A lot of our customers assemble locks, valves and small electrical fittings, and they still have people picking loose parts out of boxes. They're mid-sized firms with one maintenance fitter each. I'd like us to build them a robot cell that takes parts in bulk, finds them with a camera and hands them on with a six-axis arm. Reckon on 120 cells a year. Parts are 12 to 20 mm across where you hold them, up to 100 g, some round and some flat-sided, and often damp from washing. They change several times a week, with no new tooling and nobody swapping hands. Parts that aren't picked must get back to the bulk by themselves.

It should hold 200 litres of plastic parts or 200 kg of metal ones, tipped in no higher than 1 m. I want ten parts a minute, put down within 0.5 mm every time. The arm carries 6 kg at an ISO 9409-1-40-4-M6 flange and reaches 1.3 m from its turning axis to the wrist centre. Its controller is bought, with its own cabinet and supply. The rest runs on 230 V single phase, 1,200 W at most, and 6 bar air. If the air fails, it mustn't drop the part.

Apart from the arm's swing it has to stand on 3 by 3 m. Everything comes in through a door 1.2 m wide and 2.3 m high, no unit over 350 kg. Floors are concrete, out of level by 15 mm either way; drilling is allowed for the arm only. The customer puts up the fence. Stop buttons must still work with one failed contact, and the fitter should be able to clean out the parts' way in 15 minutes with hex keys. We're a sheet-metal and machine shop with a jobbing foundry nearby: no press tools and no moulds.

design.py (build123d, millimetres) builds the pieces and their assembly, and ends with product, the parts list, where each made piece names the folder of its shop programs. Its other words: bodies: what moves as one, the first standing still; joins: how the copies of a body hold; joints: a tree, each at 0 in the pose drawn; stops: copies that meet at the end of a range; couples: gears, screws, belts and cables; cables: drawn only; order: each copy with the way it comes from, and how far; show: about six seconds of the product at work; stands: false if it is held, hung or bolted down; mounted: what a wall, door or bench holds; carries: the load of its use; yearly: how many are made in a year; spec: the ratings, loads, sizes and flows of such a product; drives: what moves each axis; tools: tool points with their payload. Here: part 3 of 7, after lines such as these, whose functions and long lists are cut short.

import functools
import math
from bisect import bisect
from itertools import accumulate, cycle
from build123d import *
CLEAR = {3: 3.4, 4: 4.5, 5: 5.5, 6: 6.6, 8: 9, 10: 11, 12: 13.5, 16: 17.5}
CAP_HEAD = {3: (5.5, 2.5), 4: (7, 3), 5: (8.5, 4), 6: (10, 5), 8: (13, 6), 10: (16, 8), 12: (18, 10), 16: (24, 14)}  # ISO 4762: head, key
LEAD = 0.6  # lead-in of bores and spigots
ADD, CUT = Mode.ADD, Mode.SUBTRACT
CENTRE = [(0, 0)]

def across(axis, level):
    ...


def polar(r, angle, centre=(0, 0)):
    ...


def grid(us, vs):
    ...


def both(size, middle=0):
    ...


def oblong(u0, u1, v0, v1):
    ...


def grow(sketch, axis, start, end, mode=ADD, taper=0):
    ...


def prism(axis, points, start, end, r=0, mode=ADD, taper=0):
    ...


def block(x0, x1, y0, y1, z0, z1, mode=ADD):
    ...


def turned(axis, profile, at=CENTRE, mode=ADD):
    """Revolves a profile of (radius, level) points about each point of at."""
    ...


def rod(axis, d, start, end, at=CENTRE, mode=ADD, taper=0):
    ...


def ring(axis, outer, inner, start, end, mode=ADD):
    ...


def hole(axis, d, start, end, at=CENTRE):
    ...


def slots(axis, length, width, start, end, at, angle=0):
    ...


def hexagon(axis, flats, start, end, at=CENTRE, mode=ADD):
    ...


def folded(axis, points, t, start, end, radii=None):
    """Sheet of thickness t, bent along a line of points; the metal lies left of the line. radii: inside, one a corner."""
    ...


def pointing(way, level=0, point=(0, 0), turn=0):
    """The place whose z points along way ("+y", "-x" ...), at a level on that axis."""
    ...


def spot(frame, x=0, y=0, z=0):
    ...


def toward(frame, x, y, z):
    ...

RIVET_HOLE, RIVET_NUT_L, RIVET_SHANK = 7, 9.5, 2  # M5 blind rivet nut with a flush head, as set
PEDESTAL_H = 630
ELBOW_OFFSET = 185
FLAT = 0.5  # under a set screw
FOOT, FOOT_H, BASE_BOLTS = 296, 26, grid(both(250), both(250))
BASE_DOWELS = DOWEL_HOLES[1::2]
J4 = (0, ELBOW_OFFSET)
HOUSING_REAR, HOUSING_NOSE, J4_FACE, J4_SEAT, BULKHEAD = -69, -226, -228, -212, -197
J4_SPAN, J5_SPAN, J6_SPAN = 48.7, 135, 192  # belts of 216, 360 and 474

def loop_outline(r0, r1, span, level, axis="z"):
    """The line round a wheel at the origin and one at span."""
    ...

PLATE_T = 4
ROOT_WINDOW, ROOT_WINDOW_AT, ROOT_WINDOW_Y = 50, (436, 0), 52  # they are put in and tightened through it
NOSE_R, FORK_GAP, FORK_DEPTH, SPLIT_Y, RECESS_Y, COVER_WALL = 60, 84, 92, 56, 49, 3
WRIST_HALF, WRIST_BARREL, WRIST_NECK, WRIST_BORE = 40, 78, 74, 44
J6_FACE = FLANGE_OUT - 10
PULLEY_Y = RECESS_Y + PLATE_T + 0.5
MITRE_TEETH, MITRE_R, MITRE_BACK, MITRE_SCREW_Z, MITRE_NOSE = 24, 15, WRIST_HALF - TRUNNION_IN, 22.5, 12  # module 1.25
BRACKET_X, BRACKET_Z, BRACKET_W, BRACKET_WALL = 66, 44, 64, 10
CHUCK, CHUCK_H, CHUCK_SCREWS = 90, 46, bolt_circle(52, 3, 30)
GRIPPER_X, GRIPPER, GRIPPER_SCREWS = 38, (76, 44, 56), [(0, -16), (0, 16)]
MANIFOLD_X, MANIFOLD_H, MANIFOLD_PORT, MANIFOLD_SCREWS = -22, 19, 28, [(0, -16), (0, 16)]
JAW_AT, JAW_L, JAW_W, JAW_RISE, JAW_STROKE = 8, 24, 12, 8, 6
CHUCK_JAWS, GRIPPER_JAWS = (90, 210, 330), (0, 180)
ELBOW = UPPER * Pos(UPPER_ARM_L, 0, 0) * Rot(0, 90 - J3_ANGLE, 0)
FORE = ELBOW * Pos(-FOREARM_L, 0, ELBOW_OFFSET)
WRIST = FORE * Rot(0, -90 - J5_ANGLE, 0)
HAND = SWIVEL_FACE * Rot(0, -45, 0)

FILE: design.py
REAR_COVER = ELBOW * pointing("+x", HOUSING_REAR, J4)
J5_UNIT_AT = FORE * pointing("-y", WRIST_HALF)
J5_MOTOR = FORE * pointing("+y", RECESS_Y, (J5_SPAN, 0))
J6_MOTOR = FORE * pointing("-y", -RECESS_Y, (J6_SPAN, 0))
ON_SHAFT = Pos(0, 0, PLATE_T + 0.5)  # a pulley on its motor
J5_WHEEL = FORE * pointing("+y", PULLEY_Y)
TRUNNION = WRIST * pointing("-y", -WRIST_HALF)
CROSS_SHAFT = WRIST * pointing("-y")
J6_WHEEL = CROSS_SHAFT * Pos(0, 0, PULLEY_Y)
J6_UNIT_AT = WRIST * Pos(0, 0, J6_FACE)
J6_MITRE = WRIST * Rot(0, 0, 180 / MITRE_TEETH)
CHUCK_AT = HAND * pointing("+x", BRACKET_X)
GRIPPER_AT = HAND * Pos(GRIPPER_X, 0, BRACKET_Z)
MANIFOLD_AT = HAND * Pos(MANIFOLD_X, 0, BRACKET_Z)
JAWS = [frame * Rot(0, 0, angle) * Pos(JAW_AT, 0, top) for frame, top, angles in ((GRIPPER_AT, GRIPPER[2], GRIPPER_JAWS), (CHUCK_AT, CHUCK_H, CHUCK_JAWS)) for angle in angles]

# Each line to J3 and beyond ends in a plug: in the junction cover, behind the rear cover, or behind the forearm's root plug
J4_BUNDLE = [(0, 4), (-4, 2), (0, -4), (4, 2), (4, -2), (-4, -2)]  # power and encoder of J5 and of J6, the hand's signals and its air
PLUG_SPREAD = 3.5
J3_PLUGS = [ELBOW * pointing("-y", 10, (-113, z)) for z in both(13, 77)]
J4_PLUGS = [ELBOW * pointing("+x", -118, (42, ELBOW_OFFSET + z)) for z in (36, 52)]
FORE_PLUGS = [FORE * pointing("-x", ROOT_WINDOW_AT[0], (PLUG_SPREAD * y, PLUG_SPREAD * z)) for y, z in J4_BUNDLE]
POWER_PLUGS, SIGNAL_PLUGS = [J3_PLUGS[0], J4_PLUGS[0], *FORE_PLUGS[0:3:2]], [J3_PLUGS[1], J4_PLUGS[1], FORE_PLUGS[1], *FORE_PLUGS[3:5]]


def on_flat(wheel, bore, z, length=5):
    """The place of a set screw that bears on a shaft's flat."""
    return wheel * pointing("+x", bore / 2 - FLAT + length, (0, z))


# ================================================================ tubes, doors and feet
TUBE, SHEET, PLATE = 40, 1.5, 2
SQUARE, SILL, PILLAR, LEG, LOW_RAIL = (TUBE, TUBE, 2), (TUBE, 80, 2), (120, TUBE, 2), (60, 60, 3), (60, 50, 3)  # wide, high, wall


@functools.cache
def make_tube(size, length, top=(), under=(), side=(), mitred=False):
    """Along x, about its middle. top, under: holes for rivet nuts at (x, y); side: at (x, z) in the -y wall."""
    wide, high, wall = size
    with BuildPart() as tube:
        prism("x", oblong(*both(wide), *both(high)), *both(length), r=2 * wall)
        prism("x", oblong(*both(wide - 2 * wall), *both(high - 2 * wall)), *both(length), r=wall, mode=CUT)
        if mitred:
            for end in (-1, 1):
                prism("z", [(end * length / 2, -wide / 2), (end * length / 2, wide / 2), (end * (length / 2 - wide), wide / 2)], *both(high), mode=CUT)
        for points, axis, face in ((top, "z", high / 2), (under, "z", -high / 2), (side, "y", -wide / 2)):
            if points:
                hole(axis, RIVET_HOLE, face, face - math.copysign(wall, face), points)
    return tube.part


def along_y(x, y, z, way=1):
    return Location((x, y, z), (0, 0, 90 * way))


def upright(x, y, z, turn=0):
    return Location((x, y, z), (0, 0, turn)) * Rot(0, -90, 0)


# Doors tip out 12 degrees onto a check wire, and are lifted off their pins by the top flange. Own place: x across, y inward from the frame's face, z up from the sill.
DOOR_DEPTH, DOOR_GAP, DOOR_PIN_Y = 26, 3, 15
DOOR_PLAY = 0.5  # a shut door can be pushed in so much further, so that its bolt always drops in
KEEPER_Y = DOOR_DEPTH + DOOR_PLAY + CAP_HEAD[5][0] / 2
LATCH, LATCH_BODY, LATCH_DROP = (28, 86), (22, 74, 12), 80
DOOR_PIN_H, DOOR_TIP, EYE_T, EYE_L = 16, 12, 2, 16


def door_pins(opening):
    return both(opening - 160)


def make_door(opening, high):
    wide, top, corner = opening - 2 * DOOR_GAP, high - DOOR_GAP, 2 * SHEET + 0.5
    with BuildPart() as door:
        folded("z", [(-wide / 2, DOOR_DEPTH), (-wide / 2, 0), (wide / 2, 0), (wide / 2, DOOR_DEPTH)], SHEET, corner, top - corner)
        folded("x", [(DOOR_DEPTH, top), (0, top), (0, 0), (DOOR_DEPTH, 0)], SHEET, *both(wide - 2 * corner))
        prism("y", oblong(*both(LATCH_BODY[0] + 0.4), *both(LATCH_BODY[1] + 0.4, high - LATCH_DROP)), 0, SHEET, r=1, mode=CUT)
        hole("z", 9.5, 0, SHEET, [(x, DOOR_PIN_Y) for x in door_pins(opening)])
    return door.part


@functools.cache
def make_door_pin():
    with BuildPart() as pin:
        turned("z", [(0, -10), (2, -10), (2.5, -9.4), (2.5, 0), (4.25, 0), (4.25, 2), (3, 5), (3, DOOR_PIN_H - 1), (2.4, DOOR_PIN_H), (0, DOOR_PIN_H)])
        hexagon("z", 3, DOOR_PIN_H, DOOR_PIN_H - 3, mode=CUT)
    return pin.part


@functools.cache
def make_stay_eye():
    with BuildPart() as eye:
        ring("z", 10, 5.3, 0, EYE_T)
        block(3.5, EYE_L, -2, 2, 0, EYE_T)
    return eye.part


@functools.cache
def make_latch_handle():
    with BuildPart() as handle:
        prism("y", oblong(*both(LATCH[0]), *both(LATCH[1])), 0, -3, r=3)
        prism("y", oblong(*both(LATCH_BODY[0]), *both(LATCH_BODY[1])), 0, LATCH_BODY[2], r=1.5)
        prism("y", oblong(-9, 9, -36, 20), -3, -2, r=2, mode=CUT)
        hole("y", 13, -3, -1.5, [(0, 31)])
        hole("y", 5, LATCH_BODY[2], 1)
    return handle.part


LATCH_BACK, LATCH_CATCH, BOLT_T = LATCH_BODY[2] + 4, 4, 4.5


@functools.cache
def make_latch_pawl():
    """A sprung bolt in its guide; pulling the handle draws it down."""
    behind, reach, guide = KEEPER_Y + CAP_HEAD[5][0] / 2, LATCH_DROP - EYE_T - 5 + LATCH_CATCH, LATCH_DROP - 14
    with BuildPart() as pawl:
        block(*both(LATCH[0]), SHEET, LATCH_BACK, *both(LATCH[1]))
        block(*both(LATCH_BODY[0] + 0.4), SHEET, LATCH_BODY[2], *both(LATCH_BODY[1] + 0.4), CUT)
        block(*both(LATCH_BODY[0]), LATCH_BACK, behind + BOLT_T, 12, guide)
        prism("x", [(behind, guide), (behind + BOLT_T, guide), (behind + BOLT_T, reach - 5), (behind + 0.5, reach), (behind, reach)], -7, 7)
        hole("y", CLEAR[5], 0, LATCH_BACK)
    return pawl.part


FOOT_PAD_T, LEVEL_FOOT = 12, 100
LEVEL_FOOT_H, STUD_HOLE = 150, 20  # each foot levels 18 down and 20 up


@functools.cache
def make_foot_pad():
    with BuildPart() as pad:
        prism("z", oblong(*both(TUBE), *both(TUBE)), 0, FOOT_PAD_T, r=4)
        hole("z", 16, 0, FOOT_PAD_T)
    return pad.part


@functools.cache
def make_levelling_foot():
    with BuildPart() as foot:
        turned("z", [(0, 0), (LEVEL_FOOT / 2, 0), (LEVEL_FOOT / 2, 5), (LEVEL_FOOT / 2 - 8, 11), (20, 19), (13, 26), (8, 26), (8, LEVEL_FOOT_H - 1), (7, LEVEL_FOOT_H), (0, LEVEL_FOOT_H)])
        hexagon("z", 19, 26, 36)
    return foot.part


@functools.cache
def make_nut(m, flats, high):
    with BuildPart() as nut:
        hexagon("z", flats, 0, high)
        hole("z", m, 0, high)
    return nut.part


# ================================================================ pedestal
PEDESTAL_W, TOP_T, SOLE_T, LOW_RAIL_Z = 340, 20, 12, 55
LEG_AT = (PEDESTAL_W - LEG[0]) / 2
LEG_L, RAIL_L = PEDESTAL_H - TOP_T - SOLE_T, PEDESTAL_W - 2 * LEG[0]
SOLE = (-38, 88, 76)  # inner end, outer end, width


def make_top_plate():
    with BuildPart() as plate:
        prism("z", oblong(*both(PEDESTAL_W), *both(PEDESTAL_W)), 0, TOP_T, r=6)
        hole("z", 16, 0, TOP_T, BASE_BOLTS)
        hole("z", 7.99, 0, TOP_T, BASE_DOWELS)
    return plate.part


@functools.cache
def make_sole_plate():
    with BuildPart() as sole:
        with BuildSketch() as outline:
            with Locations((sum(SOLE[:2]) / 2, 0)):
                Rectangle(SOLE[1] - SOLE[0], SOLE[2])
            fillet(outline.vertices().sort_by(Axis.X)[2:], 26)
            fillet(outline.vertices().sort_by(Axis.X)[:2], 5)
        extrude(amount=SOLE_T)
        hole("z", 18, 0, SOLE_T, [(SOLE[1] - 28, 0)])  # M16 floor anchor
    return sole.part


# ================================================================ drums, flange bearings and gearmotors
# journal, screw, screws' distance, ear, boss, height, gearbox, motor's length, key (wide, high, long, depth in the shaft)
LARGE_DRIVE = (25, 10, 99, 12, 70, 36, 78, 230, (8, 7, 40, 4))  # flange of FYTB 25
SMALL_DRIVE = (12, 6, 48, 8, 38, 22, 36, 120, (4, 4, 20, 2.5))  # flange of KFL001
COLLAR = 9
CROWN = 0.3  # keeps a belt in the middle of its drum


def collar_screw(drive):
    return 0, drive[5] - COLLAR / 2


def ears(drive, y=0):
    return [(x, y) for x in both(drive[2])]


def oval_flange(drive):
    m, pitch, ear, boss = drive[1:5]
    for turn in (0, 180):
        grow(Rot(0, 0, turn) * loop_outline(boss / 2, 1.5 * m, pitch / 2, 0), "z", 0, ear)


@functools.cache
def make_bearing_housing(drive):
    journal, m, _, ear, boss, high = drive[:6]
    with BuildPart() as housing:
        oval_flange(drive)
        rod("z", boss - 2, ear, high - COLLAR)
        hole("z", 1.4 * journal + 0.06, 0, high)
        hole("z", 1.7 * journal + 0.06, 3, high - COLLAR - 3)
        hole("z", CLEAR[m], 0, ear, ears(drive))
    return housing.part


@functools.cache
def make_bearing_insert(drive):
    journal, high = drive[0], drive[5]
    with BuildPart() as insert:
        ring("z", 1.4 * journal, journal, 1, high)
        ring("z", 1.7 * journal, journal, 3.03, high - COLLAR - 3.03)
        ring("z", journal + 10, journal, high - COLLAR + 0.5, high)
        hole("x", 4, 0, journal, [collar_screw(drive)])
    return insert.part


def gearbox_height(drive):
    return drive[3] + 1.15 * drive[6] + 4


@functools.cache
def make_gearmotor(drive):
    journal, m, _, ear, _, _, box, long = drive[:8]
    top, middle, can = gearbox_height(drive), ear + 0.6 * box + 3, 1.15 * box
    with BuildPart() as gearmotor:
        oval_flange(drive)
        prism("z", oblong(*both(box), -0.6 * box, 0.55 * box), ear, top, r=0.15 * box)
        turned("y", [(0, -0.55 * box), (0.42 * box, -0.55 * box), (0.42 * box, -0.8 * box), (can / 2, -0.82 * box), (can / 2, -0.8 * long), (can / 2 + 2, -0.8 * long), (can / 2 + 2, 8 - long), (can / 2 - 6, -long), (0, -long)], [(0, middle)])
        block(*both(0.6 * box), -0.45 * long, -0.7 * long, middle, middle + 0.78 * box)  # terminal box
        hole("z", journal + 10.06, 0, top)
        hole("z", 0.8 * box, middle - 0.15 * box, middle + 0.15 * box)
        hole("z", CLEAR[m], 0, ear, ears(drive))
    return gearmotor.part


@functools.cache
def make_gearmotor_output(drive):
    journal, ear, box, (key_w, key_h, _, sunk) = drive[0], drive[3], drive[6], drive[8]
    middle = ear + 0.6 * box + 3
    with BuildPart() as output:
        ring("z", journal + 10, journal, 1, gearbox_height(drive))
        ring("z", 0.8 * box - 0.5, journal, middle - 0.15 * box + 0.05, middle + 0.15 * box - 0.05)  # worm wheel
        block(0, journal / 2 - sunk + key_h + 0.2, *both(key_w), 0, gearbox_height(drive), CUT)
    return output.part


def key_middle(drive, outside):
    return outside + drive[3] + 0.5 * drive[6]


def drum_profile(drive, d, face, outside, driven):
    """outside: from the middle to the face that a bearing sits on."""
    r, low = drive[0] / 2, -outside - drive[5]
    high = key_middle(drive, outside) + drive[8][2] / 2 + 5 if driven else -low
    return [(0, low), (r - LEAD, low), (r, low + LEAD), (r, -face / 2), (d / 2 - 1, -face / 2), (d / 2 - CROWN, 1 - face / 2), (d / 2, -face / 4),
            (d / 2, face / 4), (d / 2 - CROWN, face / 2 - 1), (d / 2 - 1, face / 2), (r, face / 2), (r, high - LEAD), (r - LEAD, high), (0, high)]


def make_drum(drive, d, face, outside, driven):
    key_w, _, key_l, sunk = drive[8]
    with BuildPart() as drum:
        turned("z", drum_profile(drive, d, face, outside, driven))
        if driven:
            slots("x", key_l, key_w, drive[0] / 2 - sunk, drive[0], [(0, key_middle(drive, outside))], 90)
    return drum.part


@functools.cache
def make_key(drive):
    key_w, key_h, key_l, sunk = drive[8]
    with BuildPart() as key:
        with BuildSketch(across("x", drive[0] / 2 - sunk)):
            SlotOverall(key_l, key_w, rotation=90)
        extrude(amount=key_h)
    return key.part


def make_flat_belt(d, span, wide, t, cleats=0):
    with BuildPart() as belt:
        grow(loop_outline(d / 2 + t, d / 2 + t, span, -wide / 2), "z", *both(wide))
        grow(loop_outline(d / 2, d / 2, span, -wide / 2), "z", *both(wide), CUT)
        for k in range(cleats):
            for side in (-1, 1):
                block(*both(6, span * (k + 0.5 + side / 4) / cleats), side * (d / 2 + 1), side * (d / 2 + t + CLEAT_H), *both(CLEAT_W))
    return belt.part


# ================================================================ hopper: its front right corner is the origin
HOPPER_W, HOPPER_L, HOPPER_LOW, RIM_Z = 1000, 1400, 100, 850
SILL_TOP, RIM_UNDER = HOPPER_LOW + SILL[1], RIM_Z - TUBE
FRONT_OPENING, SIDE_OPENING, HOPPER_DOOR_H = HOPPER_W - 2 * TUBE, HOPPER_L - TUBE - PILLAR[0], RIM_UNDER - SILL_TOP
SIDE_DOOR_Y = TUBE + SIDE_OPENING / 2
CROSS_SILL_Y = 1190
HOPPER_FEET = grid((TUBE / 2 - HOPPER_W, -TUBE / 2), (TUBE / 2, HOPPER_L - TUBE / 2))

# Elevator. Own place: the head drum at the origin, z up the slope, y toward its back.
ELEVATOR_HEAD, ELEVATOR_LEAN, ELEVATOR_SPAN = (-540, 1545, 1810), 17, 1680

ELEVATOR = Location(ELEVATOR_HEAD, (-ELEVATOR_LEAN, 0, 0))
CASING_W, CASING_T, CASING_FRONT, CASING_BACK, CASING_TOP, HEAD_RADII = 220, 4, -215, 80, 130, (24, 100)
CASING_IN = CASING_W - 2 * CASING_T
BEARING_PAD_T = 12
PAD_FACE = CASING_W / 2 + BEARING_PAD_T
COVER_END, MOUTH = -1038, (-62, 20)
ELEVATOR_DRUM, ELEVATOR_BELT, ELEVATOR_BELT_T, CLEAT_H, CLEATS, DRUM_HOLE = 60, 200, 3, 30, 10, 64
EDGE_W, EDGE_GAP, EDGE_END = 16, 1, 30  # skirts lap the belt's edges by 10, from so far under the head drum
CLEAT_W = CASING_IN - 2 * EDGE_W - 8
BOOT_R = ELEVATOR_DRUM / 2 + ELEVATOR_BELT_T + CLEAT_H + 3  # boot, hatch, back and chute stand 3 from the cleats' tips
BOOT_LAP, BOOT_END, SHOE_L, HATCH_L = 15, 80 - ELEVATOR_SPAN, 160, 320  # boot and hatch unscrew for cleaning out
CHANNEL_SCREW, LACING_HOLE = 15, 11  # the belt's hinge pin goes in through the side, behind the hatch
TAKE_UP, TAKE_UP_PLATE, TAKE_UP_STUDS = 15, (146, 164), grid(both(110), both(96))  # each end of the head drum shifts so far either way
TAKE_UP_WASHER = (23, 8.4, 4)  # DIN 6340, which bridges the slot
JACK_LUG, JACK_LUG_L, JACK_H, JACK_GAP, JACK_L = 20, 16, 8.5, TAKE_UP + 2, 55
BED_L, BED_Z = 780, (-440, -1240)
CHUTE_AT, CHUTE_SLOPE, CHUTE_L, CHUTE_H = (BOOT_R, MOUTH[0] + 2), 35, 300, 80
CHUTE_LID_L, CHUTE_LID_OVER, CHUTE_SCREWS = 220, 8, (30, 90)  # the lid keeps fingers from the cleats
CHUTE_HOLES = tuple((x, CHUTE_H - CHANNEL_SCREW) for x in CHUTE_SCREWS)
CHUTE_LID_HOLES = tuple((x + CHUTE_LID_OVER, CHANNEL_SCREW) for x in CHUTE_SCREWS)
BIN_TOP, BIN_FALL, DEFLECTOR_FALL, BIN_BACK_FALL = RIM_Z - 4, 35, 50, 63  # degrees; the flattest valley falls 31
BIN_BACK_L, BIN_BACK_SET, DEFLECTOR_LIP = 630, 10, 6
BIN_W, BIN_SKIRT, BIN_BEARERS = FRONT_OPENING - 2 * SHEET, 60, (300, 620, 900)  # bearers, down the floor's slope
BAFFLE, BAFFLE_GATE = [(682, 690), (682, 738), (790, 826), (875, 843)], (-492, -320)
BAFFLE_RISE = math.degrees(math.atan2(BAFFLE[2][1] - BAFFLE[1][1], BAFFLE[2][0] - BAFFLE[1][0]))
BAFFLE_NOTCH = (56, 26)  # over the right deflector


def on_elevator(y, z):
    """A point of the cell's y and z, in the elevator's."""
    point = (ELEVATOR.inverse() * Pos(ELEVATOR_HEAD[0], y, z)).position
    return point.Y, point.Z


def casing_edge(y, height):
    """Where the casing's edge at y stands at a height over the floor."""
    lean = math.radians(ELEVATOR_LEAN)
    return y, (height - ELEVATOR_HEAD[2] + y * math.sin(lean)) / math.cos(lean)


def boot_line(y, r=BOOT_R):
    """The point at y of the bin floor's line, which runs on under the tail drum at r from its middle."""
    fall = math.radians(BIN_FALL - ELEVATOR_LEAN)
    return y, -ELEVATOR_SPAN - r / math.cos(fall) - y * math.tan(fall)


def channel_screws(length):
    return tuple((x, CHANNEL_SCREW) for x in both(length - 40, length / 2))


SHOE = Pos(0, *boot_line(CASING_FRONT + 10, BOOT_R + PLATE)) * Rot(ELEVATOR_LEAN - BIN_FALL, 0, 0) * Rot(0, 0, 90) * Rot(180, 0, 0)
HATCH = Plane((0, BOOT_R, BOOT_END + 1), (0, 0, 1), (0, 1, 0)).location
BOOT_SCREWS = [tuple(spot(channel, x, 0, z)[1:]) for channel, length in ((SHOE, SHOE_L), (HATCH, HATCH_L)) for x, z in channel_screws(length)]


@functools.cache
def make_elevator_side():
    sill, sole = both(TUBE, CROSS_SILL_Y), HOPPER_LOW + 15
    foot = [on_elevator(y, z) for y, z in ((sill[0] - 230, sole), (sill[0] - 2, sole), (sill[0] - 2, SILL_TOP), (sill[1], SILL_TOP))]
    stay = [on_elevator(HOPPER_L - TUBE, RIM_UNDER + 4), on_elevator(HOPPER_L - TUBE, RIM_Z - 4), casing_edge(CASING_BACK, RIM_Z + 10)]
    corners = [(CASING_BACK, CASING_TOP), (CASING_FRONT, CASING_TOP)]
    with BuildPart() as side:
        with BuildSketch(across("x", 0)) as outline:
            with BuildLine():
                Polyline(casing_edge(CASING_FRONT, SILL_TOP), *foot, *stay, *corners, close=True)
            make_face()
            for corner, r in zip(corners, HEAD_RADII[::-1]):
                fillet(outline.vertices().sort_by_distance(corner)[0], r + PLATE)
        extrude(amount=CASING_T / 2, both=True)
        slots("x", DRUM_HOLE + 2 * TAKE_UP, DRUM_HOLE, *both(CASING_T), CENTRE, 90)
        hole("x", DRUM_HOLE, *both(CASING_T), [(0, -ELEVATOR_SPAN)])
        hole("x", LACING_HOLE, *both(CASING_T), [((ELEVATOR_DRUM + ELEVATOR_BELT_T) / 2, BOOT_END + HATCH_L / 2)])
        hole("x", CLEAR[5], *both(CASING_T), BOOT_SCREWS)
    return side.part


@functools.cache
def make_bearing_pad():
    m, pitch = LARGE_DRIVE[1:3]
    with BuildPart() as pad:
        for turn in (0, 180):
            grow(Rot(0, 0, turn) * loop_outline(DRUM_HOLE / 2 + BEARING_PAD_T, 1.8 * m, pitch / 2, 0), "z", 0, BEARING_PAD_T)
        hole("z", DRUM_HOLE, 0, BEARING_PAD_T)
        hole("z", m, 0, BEARING_PAD_T, ears(LARGE_DRIVE))
    return pad.part


@functools.cache
def make_take_up_plate():
    with BuildPart() as plate:
        prism("z", oblong(*both(TAKE_UP_PLATE[0]), *both(TAKE_UP_PLATE[1])), 0, BEARING_PAD_T, r=20)
        hole("z", LARGE_DRIVE[0] + 3, 0, BEARING_PAD_T)
        hole("z", LARGE_DRIVE[1], 0, BEARING_PAD_T, ears(LARGE_DRIVE))
        slots("z", 2 * TAKE_UP + 11, 11, 0, BEARING_PAD_T, TAKE_UP_STUDS, 90)
    return plate.part


@functools.cache
def make_jack_lug():
    with BuildPart() as lug:
        block(*both(JACK_LUG), -JACK_H, JACK_LUG - JACK_H, 0, JACK_LUG_L)
        hole("z", 8, 0, JACK_LUG_L)
    return lug.part


def make_elevator_cover():
    with BuildPart() as cover:
        folded("x", [(CASING_BACK, MOUTH[1]), (CASING_BACK, CASING_TOP), (CASING_FRONT, CASING_TOP), (CASING_FRONT, COVER_END)], PLATE, *both(CASING_IN), HEAD_RADII[::-1])
    return cover.part


def make_elevator_back():
    with BuildPart() as back:
        prism("y", oblong(*both(CASING_IN), BOOT_END + HATCH_L + 2, MOUTH[0]), BOOT_R, BOOT_R + PLATE)
    return back.part


@functools.cache
def make_elevator_skirt():
    """Runs down the carrying side and round the tail drum, its origin, so that no part gets past the belt's edge into its loop."""
    r = ELEVATOR_DRUM / 2 + ELEVATOR_BELT_T + EDGE_GAP
    with BuildPart() as skirt:
        ring("x", 2 * (r + PLATE), 2 * r, *both(EDGE_W))
        block(*both(EDGE_W), -2 * r, 2 * r, 0, 2 * r, CUT)
        for side, end in ((-1, -EDGE_END), (1, BOOT_END)):
            block(*both(EDGE_W), side * r, side * (r + PLATE), 0, ELEVATOR_SPAN + end)
    return skirt.part


def make_boot():
    outside = BOOT_R + PLATE
    with BuildPart() as boot:
        folded("x", [boot_line(CASING_FRONT - BOOT_LAP, outside), boot_line(outside, outside), (outside, BOOT_END)], PLATE, *both(CASING_IN - 1), [BOOT_R])
    return boot.part


@functools.cache
def make_channel(wide, high, length, t, holes=(), d=RIVET_HOLE):
    """Its floor's underside on z = 0, along x. holes: at (x, z) in both walls."""
    with BuildPart() as channel:
        folded("x", [(-wide / 2, high), (-wide / 2, 0), (wide / 2, 0), (wide / 2, high)], t, 0, length)
        if holes:
            hole("y", d, *both(wide), holes)
    return channel.part


BIN_END = spot(ELEVATOR, 0, *boot_line(CASING_FRONT - 1))[1:]
BIN_L = (BIN_END[0] - TUBE) / math.cos(math.radians(BIN_FALL))
BIN_KNEE = BIN_END[1] + BIN_L * math.sin(math.radians(BIN_FALL))
BIN_SLOPE = Location((-HOPPER_W / 2, TUBE, BIN_KNEE), (-BIN_FALL, 0, 0))
BIN_BACK = BIN_SLOPE * Pos(0, BIN_L - BIN_BACK_SET, SHEET) * Rot(BIN_FALL + BIN_BACK_FALL, 0, 0)
CASING_X = ELEVATOR_HEAD[0] + HOPPER_W / 2


def make_bin_floor():
    with BuildPart() as floor:
        folded("x", [(TUBE, BIN_TOP), (TUBE, BIN_KNEE), tuple(BIN_END)], SHEET, *both(BIN_W))
    return floor.part


@functools.cache
def make_bin_side():
    rear = spot(BIN_BACK, 0, BIN_BACK_L)[1] + 10
    with BuildPart() as side:
        prism("x", [(TUBE, BIN_TOP), (TUBE, BIN_KNEE - BIN_SKIRT), (BIN_END[0], BIN_END[1] - BIN_SKIRT), (rear, BIN_TOP - BIN_SKIRT), (rear, BIN_TOP)], *both(SHEET), r=3)
    return side.part


def make_bin_back(side):
    """Closes the bin between its side and the elevator."""
    with BuildPart() as back:
        prism("z", oblong(CASING_X + side * CASING_W / 2, side * BIN_W / 2, 0, BIN_BACK_L), 0, -SHEET)
    return back.part


def deflector_plane(side):
    rise = side * math.tan(math.radians(DEFLECTOR_FALL))
    return Plane(tuple(spot(BIN_BACK, CASING_X + side * (CASING_IN / 2 - DEFLECTOR_LIP))), (1, 0, rise), (-rise, 0, 1))


def make_deflector(side):
    """Fills the corner between the bin's floor, side and back, so that the parts slide to the cleats."""
    plane = deflector_plane(side)
    walls = [(Vector(side * BIN_W / 2 - HOPPER_W / 2, 0, 0), Vector(-side, 0, 0)), *((plane.origin, Vector(toward(sheet, 0, 0, 1))) for sheet in (BIN_SLOPE, BIN_BACK))]
    corners = [Vector(p) for p in oblong(-1500, 1500, -1500, 1500)]
    for point, inward in walls:
        gaps = [(plane.from_local_coords(c) - point).dot(inward) + min(0, SHEET * plane.z_dir.dot(inward)) for c in corners]
        pairs = zip(corners, gaps, corners[1:] + corners[:1], gaps[1:] + gaps[:1])
        corners = [c for a, g, b, h in pairs for c in ([a] if g >= 0 else []) + ([a + (b - a) * (g / (g - h))] if g * h < 0 else [])]
    with BuildPart() as deflector:
        prism("z", [(c.X, c.Y) for c in corners], 0, SHEET)
    return deflector.part


def make_hopper_back():
    with BuildPart() as back:
        prism("y", oblong(TUBE / 2 - HOPPER_W, -TUBE / 2, SILL_TOP - TUBE / 2, RIM_UNDER), 0, SHEET, r=2)
    return back.part


def make_baffle():
    with BuildPart() as baffle:
        folded("x", BAFFLE, SHEET, *both(BIN_W), [3, 40])
        block(*(x + HOPPER_W / 2 for x in BAFFLE_GATE), 670, 690, 680, BAFFLE[1][1] - 14, CUT)
        block(BIN_W / 2 - BAFFLE_NOTCH[0], BIN_W / 2, 670, BAFFLE[0][0] + 10, 680, BAFFLE[1][1], CUT)
        with Locations(Location((BIN_W / 2, *BAFFLE[1]), (BAFFLE_RISE, 0, 0))):
            Box(2 * BAFFLE_NOTCH[0], 2 * BAFFLE_NOTCH[1], 20, mode=CUT)
    return baffle.part


# ================================================================ picking cabinet
CABINET_X, CABINET_Y, CABINET_LOW, FRAME_TOP = (-850, 750), (1720, 2400), 130, 1168
DECK_Z = FRAME_TOP + PLATE
CABINET_MID, CABINET_W, CABINET_D = sum(CABINET_X) / 2, CABINET_X[1] - CABINET_X[0], CABINET_Y[1] - CABINET_Y[0]
LONG_L, CROSS_L, POST_L = CABINET_W - 2 * TUBE, CABINET_D - 2 * TUBE, FRAME_TOP - CABINET_LOW
POST_X, POST_Y = both(CABINET_W - TUBE, CABINET_MID), both(CABINET_D - TUBE, sum(CABINET_Y) / 2)
DOOR_LOW, CABINET_DOOR_H = CABINET_LOW + 2 * TUBE, 546
DOOR_HIGH, CABINET_OPENING = DOOR_LOW + CABINET_DOOR_H, (LONG_L - TUBE) / 2
CABINET_DOORS_X = both(CABINET_OPENING + TUBE)
APRON_LOW, TUNNEL = DOOR_HIGH + TUBE + 2, oblong(-321, -85, RIM_Z, 993)
CABINET_FEET = grid((*POST_X, CABINET_MID), POST_Y)
DECK_SCREWS = (-700, 60, 700)
DECK_HOLES = grid([CABINET_MID + x for x in DECK_SCREWS], POST_Y)
# The back is welded on and carries the switches and glands. The conveyors are reached through a window in it, whose cover hangs on keyholes
BAY_WINDOW, BAY_COVER, BAY_LIP = oblong(-470, 590, 826, 1043), (-498, 618, 782, 1126), 16
BAY_SCREWS, KEYHOLE = grid((-440, 60, 560), (812, 1105)), (11, 9)
BELT_WELL, NIP_GAP = oblong(-240, 650, 1791, 2079), 3
# The picking belt's front take-up is reached from above, through a notch in the deck under a screwed strip
DECK_NOTCH, DECK_STRIP = oblong(400, BELT_WELL[1][0], 1760, BELT_WELL[0][1] + 20), oblong(370, 690, 1750, BELT_WELL[0][1])
STRIP_SCREWS = [(385, 1775), (668, 1775)]

# Belt conveyors. Own place: the driven drum at the origin, x to the other drum, z up.
BELT_DRUM, BELT_T, RAIL_T, RAIL_Z, RAIL_OVER, BED_H, BED_SCREW_Z = 50, 2, 10, (-36, 24), 36, 26, 10
ANGLE, ANGLE_T, ANGLE_HOLE, STAND = 30, 3, 19, 42
# span, belt, top of the guards, feet, the drive's side, top of the guards where the parts land
PICKING = (780, 250, 60, (130, 570), 1, 77)
RETURN = (1080, 140, 85, (370, 730), -1, 146)
GUARD_END, LANDING, GUARD_OVER, GUARD_NOTCH = 45, 330, (-30, -21), (135, 23)
SKIRT_LAP, SKIRT_GAP, SKIRT_LEG = 5, 1, 12  # skirts slope from the guards to just over the belt's edges
TAIL_TAKE_UP, TAIL_PLATE, TAIL_PLATE_T, TAIL_SCREWS = 6, oblong(-94, RAIL_OVER, -21, 21), 8, [(-72, 0), (-52, 0)]  # each end of a tail drum shifts so far either way
TAIL_BLOCK, TAIL_BLOCK_X, TAIL_JACK_L = (12, 40), -107, 25
TAIL_BLOCK_SCREWS = [(TAIL_BLOCK_X, z) for z in both(26)]
RAIL_GROOVES, RAIL_GROOVE = (-7, -31), (4, 1.5)
PICKING_AT = Location((-110, 1935, 1125))
RETURN_AT = Location((-203, POST_Y[0] + RETURN[3][0], RIM_Z + STAND), (0, 0, -90))
BEARER_Z = PICKING_AT.position.Z - STAND - TUBE / 2


def rail_face(conveyor):
    return conveyor[1] / 2 + 5 + RAIL_T


def bed_screws(conveyor):
    return [(x, BED_SCREW_Z) for x in (80, conveyor[0] / 2, conveyor[0] - 170)]


def foot_screws(conveyor):
    return both(2 * (rail_face(conveyor) + ANGLE_HOLE))


@functools.cache
def make_conveyor_rail(conveyor):
    span = conveyor[0]
    with BuildPart() as rail:
        block(-RAIL_OVER, span + RAIL_OVER, *both(RAIL_T), *RAIL_Z)
        hole("y", SMALL_DRIVE[0] + 2, *both(RAIL_T))
        hole("y", SMALL_DRIVE[0] + 2 * TAIL_TAKE_UP + 1, *both(RAIL_T), [(span, 0)])
        hole("y", SMALL_DRIVE[1], *both(RAIL_T), ears(SMALL_DRIVE) + [(span + x, z) for x, z in TAIL_SCREWS])
        hole("y", 5, *both(RAIL_T), [(span + x, z) for x, z in TAIL_BLOCK_SCREWS])
        hole("y", CLEAR[5], *both(RAIL_T), bed_screws(conveyor))
        hole("y", 5, *both(RAIL_T), [(x, ANGLE_HOLE - STAND) for x in conveyor[3]])
    return rail.part


@functools.cache
def make_guard(conveyor):
    """Runs from behind the head drum to the tail drum, over the bearings and the take-up."""
    span, low, high = conveyor[0], conveyor[2], conveyor[5]
    (start, end), (notch, over) = skirt_ends(conveyor), GUARD_NOTCH
    with BuildPart() as guard:
        prism("y", [(start, over), (GUARD_END, over), (GUARD_END, -4), (span - notch, -4), (span - notch, over), (end, over), (end, low),
                    (LANDING, low), (LANDING, high), (GUARD_END, high), (GUARD_END, low), (start, low)], *both(SHEET), r=3)
        hole("y", CLEAR[5], *both(SHEET), bed_screws(conveyor))
    return guard.part


def skirt_ends(conveyor):
    return GUARD_OVER[0], conveyor[0] + GUARD_OVER[1]


@functools.cache
def make_skirt(conveyor):
    """y = 0 is the guard's inner face."""
    (start, end), reach, edge = skirt_ends(conveyor), rail_face(conveyor) - conveyor[1] / 2 + SKIRT_LAP, BELT_DRUM / 2 + BELT_T + SKIRT_GAP
    with BuildPart() as skirt:
        folded("x", [(0, edge + reach + SKIRT_LEG), (0, edge + reach), (reach, edge)], SHEET, *both(end - start))
    return skirt.part


@functools.cache
def make_tail_plate():
    (first, _), (second, _) = TAIL_SCREWS
    with BuildPart() as plate:
        prism("z", TAIL_PLATE, 0, TAIL_PLATE_T, r=4)
        hole("z", SMALL_DRIVE[0] + 2, 0, TAIL_PLATE_T)
        hole("z", SMALL_DRIVE[1], 0, TAIL_PLATE_T, ears(SMALL_DRIVE))
        slots("z", second - first + 2 * TAIL_TAKE_UP + CLEAR[6], CLEAR[6], 0, TAIL_PLATE_T, [((first + second) / 2, 0)])
    return plate.part


@functools.cache
def make_tail_block():
    side, long = TAIL_BLOCK
    with BuildPart() as jack:
        block(*both(side, TAIL_BLOCK_X), *both(long), 0, side)
        hole("z", CLEAR[5], 0, side, TAIL_BLOCK_SCREWS)
        hole("x", 6, *both(side, TAIL_BLOCK_X), [(0, side / 2)])
    return jack.part


def make_nip_guard():
    """Keeps fingers and parts out of the gap between the picking belt's end and the frame."""
    belt = PICKING_AT.position.Z + BELT_DRUM / 2 + BELT_T
    with BuildPart() as guard:
        prism("x", oblong(*both(2 * rail_face(PICKING) - 4), belt + NIP_GAP - FRAME_TOP, 0), 0, PLATE)
    return guard.part


def make_bed(conveyor):
    return make_channel(conveyor[1] + 10, BED_H, conveyor[0] - 64, PLATE, tuple((x - 32, BELT_DRUM / 2 - z) for x, z in bed_screws(conveyor)))


def make_conveyor_drum(conveyor, driven):
    return make_drum(SMALL_DRIVE, BELT_DRUM, conveyor[1] + 8, rail_face(conveyor) + (0 if driven else TAIL_PLATE_T), driven)


def make_elevator_drum(driven):
    return make_drum(LARGE_DRIVE, ELEVATOR_DRUM, ELEVATOR_BELT + 8, PAD_FACE, driven)


@functools.cache
def make_conveyor_foot():
    with BuildPart() as foot:
        prism("x", [(0, 0), (ANGLE, 0), (ANGLE, ANGLE_T), (ANGLE_T, ANGLE_T), (ANGLE_T, ANGLE), (0, ANGLE)], *both(ANGLE))
        hole("y", CLEAR[5], 0, ANGLE_T, [(0, ANGLE_HOLE)])
        hole("z", CLEAR[5], 0, ANGLE_T, [(0, ANGLE_HOLE)])
    return foot.part


def make_apron():
    with BuildPart() as apron:
        prism("y", oblong(*CABINET_X, APRON_LOW, FRAME_TOP), 0, -SHEET)
        prism("y", TUNNEL, 0, -SHEET, r=2, mode=CUT)
    return apron.part


@functools.cache
def make_cabinet_side():
    with BuildPart() as side:
        prism("x", oblong(CABINET_Y[0] + 4, CABINET_Y[1] - 4, CABINET_LOW + 4, FRAME_TOP - 4), *both(SHEET), r=2)
    return side.part


def make_cabinet_floor():
    with BuildPart() as floor:
        prism("z", oblong(CABINET_X[0] + 4, CABINET_X[1] - 4, *both(CROSS_L)), 0, SHEET, r=2)
    return floor.part


# Stop buttons: at the arm's end of the back, on the housing's left wall beside the reset button, and on the hopper's left rim
STOP_BUTTON_AT, SIDE_BUTTONS, STATION_AT, STATION_STUDS = (660, 1005), [(1830, 1300), (1900, 1300)], (250, RIM_UNDER + 17), [(x, 0) for x in both(104)]
MAIN_SWITCH_AT, MAINS_AT, LINK_AT, ARM_STOP_AT = (-210, 620), (-210, 310), (-150, 310), (-90, 310)
GLANDS, GLAND_HOLE = [MAINS_AT, LINK_AT, ARM_STOP_AT], 20.3
SENSOR_AT = (70, -60)  # on the chute's lid
PARTITION_Z, PARTITION_WAYS = DOOR_HIGH + TUBE, [(120, 2180), (-40, 2180)]


def make_partition():
    """The roof of the electrics' bay; its seams are sealed."""
    with BuildPart() as partition:
        prism("z", oblong(CABINET_X[0] + 0.5, CABINET_X[1] - 0.5, CABINET_Y[0] + 4, CABINET_Y[1] - 0.5), 0, SHEET)
        for x, y in grid(POST_X, POST_Y):
            block(*both(TUBE + 1, x), *both(TUBE + 1, y), 0, SHEET, CUT)
        hole("z", CABLE_HOLE, 0, SHEET, PARTITION_WAYS)
    return partition.part


def make_cabinet_back():
    with BuildPart() as back:
        prism("y", oblong(*CABINET_X, CABINET_LOW, FRAME_TOP), 0, SHEET, r=3)
        prism("y", BAY_WINDOW, 0, SHEET, r=6, mode=CUT)
        hole("y", RIVET_HOLE, 0, SHEET, BAY_SCREWS)
        hole("y", 22.3, 0, SHEET, [STOP_BUTTON_AT, MAIN_SWITCH_AT])
        hole("y", GLAND_HOLE, 0, SHEET, GLANDS)
        slots("y", 90, 7, 0, SHEET, grid((-600, -480), range(300, 420, 20)) + grid((-480, -360), range(560, 680, 20)))
    return back.part


def make_bay_cover():
    left, right, low, high = BAY_COVER
    head, drop = KEYHOLE
    with BuildPart() as cover:
        folded("x", [(BAY_LIP, high), (0, high), (0, low), (BAY_LIP, low)], SHEET, left, right)
        slots("y", drop + CLEAR[5], CLEAR[5], 0, SHEET, [(x, z - drop / 2) for x, z in BAY_SCREWS], 90)
        hole("y", head, 0, SHEET, [(x, z - drop) for x, z in BAY_SCREWS])
    return cover.part


# Electrics
MOUNTING_X, MOUNTING_Z, MOUNTING_SCREWS = (-20, 680), (250, 720), (20, 640)
MOUNTING_Y = CABINET_Y[1] - TUBE - PLATE
DIN_Z, DIN_L, DIN_H, DIN_SCREWS = (640, 380), 620, 7.5, both(590)
DIN_HOLES = grid([sum(MOUNTING_X) / 2 + x for x in DIN_SCREWS], DIN_Z)
LUG_T, LUG_L, LUG_EYE_Z, LOCK_WASHER_T, STUD_FLANGE = 0.8, 18, 2.6, 1.2, 0.8
# places (rail, along it), wide, high, deep; end brackets hold the two heavy ones from sliding
DEVICES = {"Breaker": ([(0, 62)], 36, 85, 70), "Contactor": ([(0, 106), (0, 154)], 45, 80, 90), "Safety relay": ([(0, 202)], 45, 100, 110), "Power supply": ([(0, 280)], 86, 125, 129),
           "Logic controller": ([(0, 412)], 150, 100, 75), "Terminals": ([(0, 555)], 100, 60, 45), "Inverter": ([(1, 90)], 72, 142, 130), "Belt drive": ([(1, 180), (1, 260)], 50, 100, 75),
           "Earth terminals": ([(1, 345)], 70, 50, 45), "Vision computer": ([(1, 500)], 200, 160, 70), "End bracket": ([(1, 395), (1, 605), (0, 232), (0, 328)], 10, 45, 40)}


def make_mounting_plate():
    with BuildPart() as plate:
        prism("y", oblong(*MOUNTING_X, MOUNTING_Z[0] - 14, MOUNTING_Z[1] + 14), 0, PLATE, r=4)
        hole("y", CLEAR[5], 0, PLATE, grid(MOUNTING_SCREWS, MOUNTING_Z))
        hole("y", RIVET_HOLE, 0, PLATE, DIN_HOLES)
    return plate.part


@functools.cache
def make_din_rail():
    """EN 60715, 35 x 7.5."""
    with BuildPart() as rail:
        prism("x", [(0, -13.5), (0, 13.5), (1 - DIN_H, 13.5), (1 - DIN_H, 17.5), (-DIN_H, 17.5), (-DIN_H, 12.5), (-1, 12.5), (-1, -12.5), (-DIN_H, -12.5), (-DIN_H, -17.5), (1 - DIN_H, -17.5), (1 - DIN_H, -13.5)], *both(DIN_L))
        hole("y", CLEAR[5], 0, -1, [(x, 0) for x in DIN_SCREWS])
    return rail.part


@functools.cache
def make_device(name):
    wide, high, deep = DEVICES[name][1:]
    with BuildPart() as device:
        block(*both(wide), -4, -0.7 * deep, *both(high))
        block(*both(wide), -0.7 * deep, -deep, *both(0.6 * high))
        block(*both(wide), 1 - DIN_H, -DIN_H, *both(35), CUT)
        block(*both(wide), 0, -DIN_H, *both(34), CUT)  # its clips reach behind the rail's lips
    return device.part


def device_place(name, number=0):
    rail, x = DEVICES[name][0][number]
    return Pos(x, MOUNTING_Y, DIN_Z[rail])


def terminal(name, side, shift=0, number=0):
    """The point on a device's upper (1) or lower (-1) terminal row."""
    return spot(device_place(name, number), shift, -0.5 * DEVICES[name][3], side * DEVICES[name][2] / 2)


@functools.cache
def make_earth_lug():
    with BuildPart() as lug:
        ring("z", 10, 5.3, 0, LUG_T)
        block(-3, 3, 3.5, 12, 0, LUG_T)
        rod("y", 5, LUG_L / 2, LUG_L, [(0, LUG_EYE_Z)])
    return lug.part


@functools.cache
def make_stop_button():
    with BuildPart() as button:
        turned("z", [(0, -46), (11, -46), (11, 0), (15, 0), (15, 10), (9, 10), (9, 18), (20, 18), (20, 27), (15, 32), (0, 33)])
    return button.part


def make_reset_button():
    with BuildPart() as button:
        turned("z", [(0, -46), (11, -46), (11, 0), (15, 0), (15, 10), (12, 11), (12, 9), (0, 9)])
    return button.part


def make_stop_station():
    with BuildPart() as station:
        prism("z", oblong(*both(120), *both(32)), 0, 4, r=4)
        prism("z", oblong(*both(84), *both(32)), 4, 24, r=4)
        turned("z", [(0, 24), (9, 24), (9, 30), (15, 30), (15, 37), (11, 40), (0, 41)])
        hole("z", CLEAR[6], 0, 4, STATION_STUDS)
    return station.part


SWITCH_BLOCK = (46, 60, 56)


def make_main_switch():
    wide, high, deep = SWITCH_BLOCK
    with BuildPart() as switch:
        prism("z", oblong(*both(wide), *both(high)), 0, deep, r=3)
        hole("z", 22, 0, 16)
    return switch.part


def make_switch_handle():
    with BuildPart() as handle:
        prism("z", oblong(*both(64), *both(64)), 0, 6, r=6)
        turned("z", [(0, -14), (11, -14), (11, 0), (27, 0), (27, 16), (0, 16)])
        prism("z", oblong(*both(12), *both(52)), 16, 32, r=4)
        hole("x", 8, -6, 6, [(16, 24)])  # for a padlock
    return handle.part


def make_chute_sensor():
    with BuildPart() as sensor:
        rod("z", 12, -10, 34)
        hexagon("z", 17, 0, 4)
    return sensor.part


@functools.cache
def make_gland():
    with BuildPart() as gland:
        rod("z", 20, -10, 0)
        hexagon("z", 24, 0, 6)
        rod("z", 22, 6, 24, taper=6)
        hole("z", 10, -10, 24)
    return gland.part


# Deck, upper housing and hood
HOUSING_X, HOUSING_SEAM, HOOD_Z, HOOD_END, HOOD_CHAMFER = (CABINET_X[0], 196), -400, (1765, 2025), 640, (113, 120)
SLOT_X, SLOT_Z = (ELEVATOR_HEAD[0] - CASING_W / 2 - 10, HOUSING_SEAM), (1630, 1975)
SCREEN = oblong(-388, 178, 1243, 1699)
SCREEN_AT = ((SCREEN[0][0] + SCREEN[1][0]) / 2, (SCREEN[0][1] + SCREEN[2][1]) / 2)
SIDE_WINDOW, WINDOW_T = (1920, 2330, 1300, 1700), 3
WINDOW_SCREWS = grid((SIDE_WINDOW[0] - 14, SIDE_WINDOW[1] + 14), (SIDE_WINDOW[2] - 14, SIDE_WINDOW[3] + 14))
LIP, LID_SCREWS = 28, grid((HOUSING_X[0] + 16, HOUSING_X[1] - 16), (DECK_Z + 60, HOOD_Z[0] - 60))
CAMERA_AT, LIGHT, LIGHT_SCREWS = (465, PICKING_AT.position.Y), (340, 330, 48), grid(both(300), both(290))
SLIDE_TOP, SLIDE_SLOPE, SLIDE_L, SLIDE_W, SLIDE_LEG_X = (-690, 1565), 32, 720, 230, -420
SLIDE_H, SLIDE_NOTCH = 60, (150, 25)  # its front wall is lower under the chute
SLIDE_SCREWS = [(SLIDE_LEG_X - 28, y) for y in both(150, CAMERA_AT[1])]
MONITOR, MONITOR_STUDS = (582, 476, 40), grid(both(106), both(514))
VESA = grid(both(100), both(100))
PICTURE, CHIN = oblong(*both(530), -86, 214), -112


def make_deck():
    with BuildPart() as deck:
        prism("z", oblong(*CABINET_X, CABINET_Y[0] - SHEET, CABINET_Y[1]), 0, PLATE, r=2)
        for opening in (BELT_WELL, DECK_NOTCH):
            prism("z", opening, 0, PLATE, r=3, mode=CUT)
        hole("z", CLEAR[5], 0, PLATE, DECK_HOLES)
        hole("z", RIVET_HOLE, 0, PLATE, SLIDE_SCREWS + STRIP_SCREWS)
        hole("z", CABLE_HOLE, 0, PLATE, [CABLE_WAY])
    return deck.part


def make_deck_strip():
    with BuildPart() as strip:
        prism("z", DECK_STRIP, 0, PLATE, r=3)
        hole("z", CLEAR[5], 0, PLATE, STRIP_SCREWS)
    return strip.part


CABLE_WAY, CABLE_HOLE = (120, 2280), 40


def make_housing_left():
    (left, _), (front, back) = HOUSING_X, CABINET_Y
    with BuildPart() as housing:
        folded("z", [(left + LIP, back), (left, back), (left, front), (HOUSING_SEAM - 1.5, front)], PLATE, DECK_Z, HOOD_Z[0])
        block(*SLOT_X, front, front + PLATE, *SLOT_Z, CUT)
        hole("y", RIVET_HOLE, back, back - PLATE, LID_SCREWS[:2])
        hole("x", 22.3, left, left + PLATE, SIDE_BUTTONS)
    return housing.part


def make_monitor_panel():
    (_, right), (front, back) = HOUSING_X, CABINET_Y
    with BuildPart() as panel:
        folded("z", [(HOUSING_SEAM, front), (right, front), (right, back), (right - LIP, back)], PLATE, DECK_Z, HOOD_Z[0])
        prism("y", SCREEN, front, front + PLATE, r=2, mode=CUT)
        prism("x", oblong(*SIDE_WINDOW), right, right - PLATE, r=6, mode=CUT)
        block(right, right - PLATE, BELT_WELL[0][1], BELT_WELL[2][1], DECK_Z, DECK_Z + 80, CUT)
        hole("x", RIVET_HOLE, right, right - PLATE, WINDOW_SCREWS)
        hole("y", RIVET_HOLE, back, back - PLATE, LID_SCREWS[2:])
    return panel.part


def make_side_window():
    with BuildPart() as window:
        prism("x", oblong(*(v + d for v, d in zip(SIDE_WINDOW, (-26, 26, -26, 26)))), 0, WINDOW_T, r=8)
        hole("x", CLEAR[5], 0, WINDOW_T, WINDOW_SCREWS)
    return window.part


def make_housing_lid():
    with BuildPart() as lid:
        prism("y", oblong(*HOUSING_X, DECK_Z + 1, HOOD_Z[0] - 1), 0, SHEET, r=3)
        hole("y", CLEAR[5], 0, SHEET, LID_SCREWS)
    return lid.part


HOOD_LINE = [(HOOD_END, HOOD_Z[0] + PLATE), (HOOD_END, HOOD_Z[1] - HOOD_CHAMFER[1]), (HOOD_END - HOOD_CHAMFER[0], HOOD_Z[1]), (CABINET_X[0], HOOD_Z[1]), (CABINET_X[0], HOOD_Z[0] + PLATE)]
HOOD_RADII, HOOD_BEAM_Y = (16, 16, 40), (2110, 2340)
HOOD_OPENING, HOOD_LAP = (265, 485, *both(240, CAMERA_AT[1] - sum(CABINET_Y) / 2)), 22  # lens and bracket are set through it, in place
HOOD_SCREWS = grid((HOOD_OPENING[0] - 12, HOOD_OPENING[1] + 12), (HOOD_OPENING[2] + 20, HOOD_OPENING[3] - 20))
HOOD_WAY, HOOD_HOLE, HOOD_CLIPS, CLIP_H = (-228, 1780), 9, [(-303, 1781), (-266, 1803)], 4.5
HOOD_GLAND = (-690, 1935)  # grips the cable of the elevator's motor


def make_hood_top():
    with BuildPart() as top:
        folded("y", HOOD_LINE, SHEET, *both(CABINET_D - 2 * SHEET), HOOD_RADII)
        prism("z", oblong(*HOOD_OPENING), HOOD_Z[1], HOOD_Z[1] - SHEET, r=10, mode=CUT)
        hole("z", RIVET_HOLE, HOOD_Z[1], HOOD_Z[1] - SHEET, HOOD_SCREWS)
    return top.part


def make_hood_hatch():
    with BuildPart() as hatch:
        prism("z", oblong(*(v + way * HOOD_LAP for v, way in zip(HOOD_OPENING, (-1, 1, -1, 1)))), 0, SHEET, r=8)
        hole("z", CLEAR[5], 0, SHEET, HOOD_SCREWS)
    return hatch.part


@functools.cache
def make_cable_clip():
    with BuildPart() as clip:
        prism("z", oblong(*both(19), *both(19)), 0, 2, r=2)
        prism("x", oblong(-4, 4, 1, 2 * CLIP_H), -4, 4, r=1.5)
        hole("x", 4.4, -4, 4, [(0, CLIP_H)])
    return clip.part


def make_hood_face(slotted):
    with BuildPart() as face:
        with BuildSketch(across("y", 0)) as outline:
            with BuildLine():
                Polyline(*HOOD_LINE, close=True)
            make_face()
            for corner, r in zip(HOOD_LINE[1:], HOOD_RADII):
                fillet(outline.vertices().sort_by_distance(corner)[0], r + SHEET)
        extrude(amount=SHEET / 2, both=True)
        if slotted:
            block(*SLOT_X, -SHEET, SHEET, *SLOT_Z, CUT)
            hole("y", HOOD_HOLE, -SHEET, SHEET, [HOOD_WAY])
            hole("y", GLAND_HOLE, -SHEET, SHEET, [HOOD_GLAND])
    return face.part


def make_hood_floor():
    with BuildPart() as floor:
        prism("z", oblong(CABINET_X[0], HOOD_END, *CABINET_Y), 0, PLATE)
        block(*SLOT_X, CABINET_Y[0], CABINET_Y[0] + 200, 0, PLATE, CUT)
        prism("z", oblong(*both(200, CAMERA_AT[0]), *both(200, CAMERA_AT[1])), 0, PLATE, r=8, mode=CUT)
        hole("z", RIVET_HOLE, 0, PLATE, [(CAMERA_AT[0] + x, CAMERA_AT[1] + y) for x, y in LIGHT_SCREWS])
        hole("z", CABLE_HOLE, 0, PLATE, [CABLE_WAY])
    return floor.part


CAMERA_SLOTS, CAMERA_SCREWS, CAMERA_WALL = [(-70, -20), (-70, 20)], [(0, 62), (0, 82)], -14.5


def make_light():
    long, wide, high = LIGHT
    with BuildPart() as light:
        prism("z", oblong(*both(long), *both(wide)), 0, -high, r=6)
        prism("z", oblong(*both(long - 70), *both(wide - 70)), -high, 4 - high, r=6, mode=CUT)
        hole("z", 80, 0, -high)
        hole("z", CLEAR[5], 0, -high, LIGHT_SCREWS)
        hole("z", 10, -14, -high, LIGHT_SCREWS)
        hole("z", 4, 0, -10, CAMERA_SLOTS)
        prism("y", oblong(long / 2 - 100, long / 2 - 62, -26, -20), -wide / 2, 2 - wide / 2, r=2, mode=CUT)  # dimmer slot
        turned("y", [(6, -wide / 2), (13, -wide / 2), (13, -wide / 2 - 4), (6, -wide / 2 - 4)], [(long / 2 - 42, -23)])  # trigger socket
    return light.part


def make_camera_bracket():
    with BuildPart() as bracket:
        folded("y", [(-98, 0), (CAMERA_WALL, 0), (CAMERA_WALL, 108)], 3, -32, 32)
        slots("z", 44, CLEAR[4], 0, 3, CAMERA_SLOTS)
        slots("x", 43, CLEAR[3], CAMERA_WALL, CAMERA_WALL - 3, CAMERA_SCREWS)
    return bracket.part


def make_camera():
    with BuildPart() as camera:
        block(CAMERA_WALL, -CAMERA_WALL, *both(29), 50, 94)
        turned("z", [(0, 50), (12.7, 50), (12.7, 45), (14, 45), (14, 10), (11, 10), (11, 12), (0, 12)])  # C-mount lens
        hole("x", 3, CAMERA_WALL, CAMERA_WALL + 6, CAMERA_SCREWS)
    return camera.part


def make_monitor():
    wide, high, deep = MONITOR
    with BuildPart() as monitor:
        prism("y", oblong(*both(wide), *both(high)), 0, 14, r=3)
        prism("y", oblong(*both(wide - 120), *both(high - 100)), 14, deep, r=10)
        hole("y", 4, deep, deep - 9, VESA)  # VESA 100
        prism("y", PICTURE, 0, 2, r=2, mode=CUT)
        block(*both(wide), 0, 1.5, CHIN - 3, CHIN, CUT)
        prism("y", oblong(*both(30), CHIN + 8, CHIN + 16), 0, -1, r=2)  # keys
    return monitor.part


def make_monitor_bracket():
    deep, knee, end = MONITOR[2], MONITOR[1] / 2 + 6, MONITOR_STUDS[-1][1] + 9
    with BuildPart() as bracket:
        folded("x", [(0, end), (0, knee), (deep, knee), (deep, -knee), (0, -knee), (0, -end)], PLATE, -65, 65)
        hole("y", CLEAR[4], deep, deep + PLATE, VESA)
        hole("y", 6.6, 0, PLATE, MONITOR_STUDS)
    return bracket.part


@functools.cache
def make_weld_stud(m=5, length=12):
    with BuildPart() as stud:
        rod("z", m, 0, length)
        rod("z", m + 1.4, 0, STUD_FLANGE)
    return stud.part


SLIDE_AT = Location((SLIDE_TOP[0], CAMERA_AT[1], SLIDE_TOP[1]), (0, SLIDE_SLOPE, 0))


def make_slide_leg():
    top = SLIDE_TOP[1] - (SLIDE_LEG_X - SLIDE_TOP[0]) * math.tan(math.radians(SLIDE_SLOPE))
    knee = (SLIDE_LEG_X, top)
    with BuildPart() as leg:
        folded("y", [(SLIDE_LEG_X - 50, DECK_Z), (SLIDE_LEG_X, DECK_Z), knee, polar(60, 180 - SLIDE_SLOPE, knee)], 3, *both(200, CAMERA_AT[1]))
        hole("z", CLEAR[5], DECK_Z, DECK_Z + 3, SLIDE_SCREWS)
    return leg.part


# ---------------------------------------------------------------- places in the cell
FRONT_DOOR = Location((-HOPPER_W / 2, 0, SILL_TOP))
SIDE_DOORS = [Location((0, SIDE_DOOR_Y, SILL_TOP), (0, 0, 90)), Location((-HOPPER_W, SIDE_DOOR_Y, SILL_TOP), (0, 0, -90))]
CABINET_DOORS = [Location((CABINET_MID + x, CABINET_Y[0], DOOR_LOW)) for x in CABINET_DOORS_X]
DOORS = [(FRONT_DOOR, FRONT_OPENING, HOPPER_DOOR_H), *((door, SIDE_OPENING, HOPPER_DOOR_H) for door in SIDE_DOORS), *((door, CABINET_OPENING, CABINET_DOOR_H) for door in CABINET_DOORS)]
LATCHES = [door * Pos(0, 0, high - LATCH_DROP) for door, _, high in DOORS]
ELEVATOR_DRUMS = [ELEVATOR * pointing("-x", 0, (0, z)) * Rot(0, 0, 180) for z in (0, -ELEVATOR_SPAN)]
ELEVATOR_DRIVE = ELEVATOR_DRUMS[0] * Pos(0, 0, PAD_FACE)
ELEVATOR_BEARINGS = [ELEVATOR * pointing(way, x, (0, z)) for way, x, z in (("+x", PAD_FACE, 0), ("+x", PAD_FACE, -ELEVATOR_SPAN), ("-x", -PAD_FACE, -ELEVATOR_SPAN))]
CHUTE = ELEVATOR * Pos(0, *CHUTE_AT) * Rot(ELEVATOR_LEAN - CHUTE_SLOPE, 0, 0) * Rot(0, 0, 90)
CHUTE_LID = CHUTE * Pos(-CHUTE_LID_OVER, 0, CHUTE_H) * Rot(180, 0, 0)
TAKE_UPS = [unit * Pos(0, 0, -BEARING_PAD_T) for unit in (ELEVATOR_DRIVE, ELEVATOR_BEARINGS[0])]
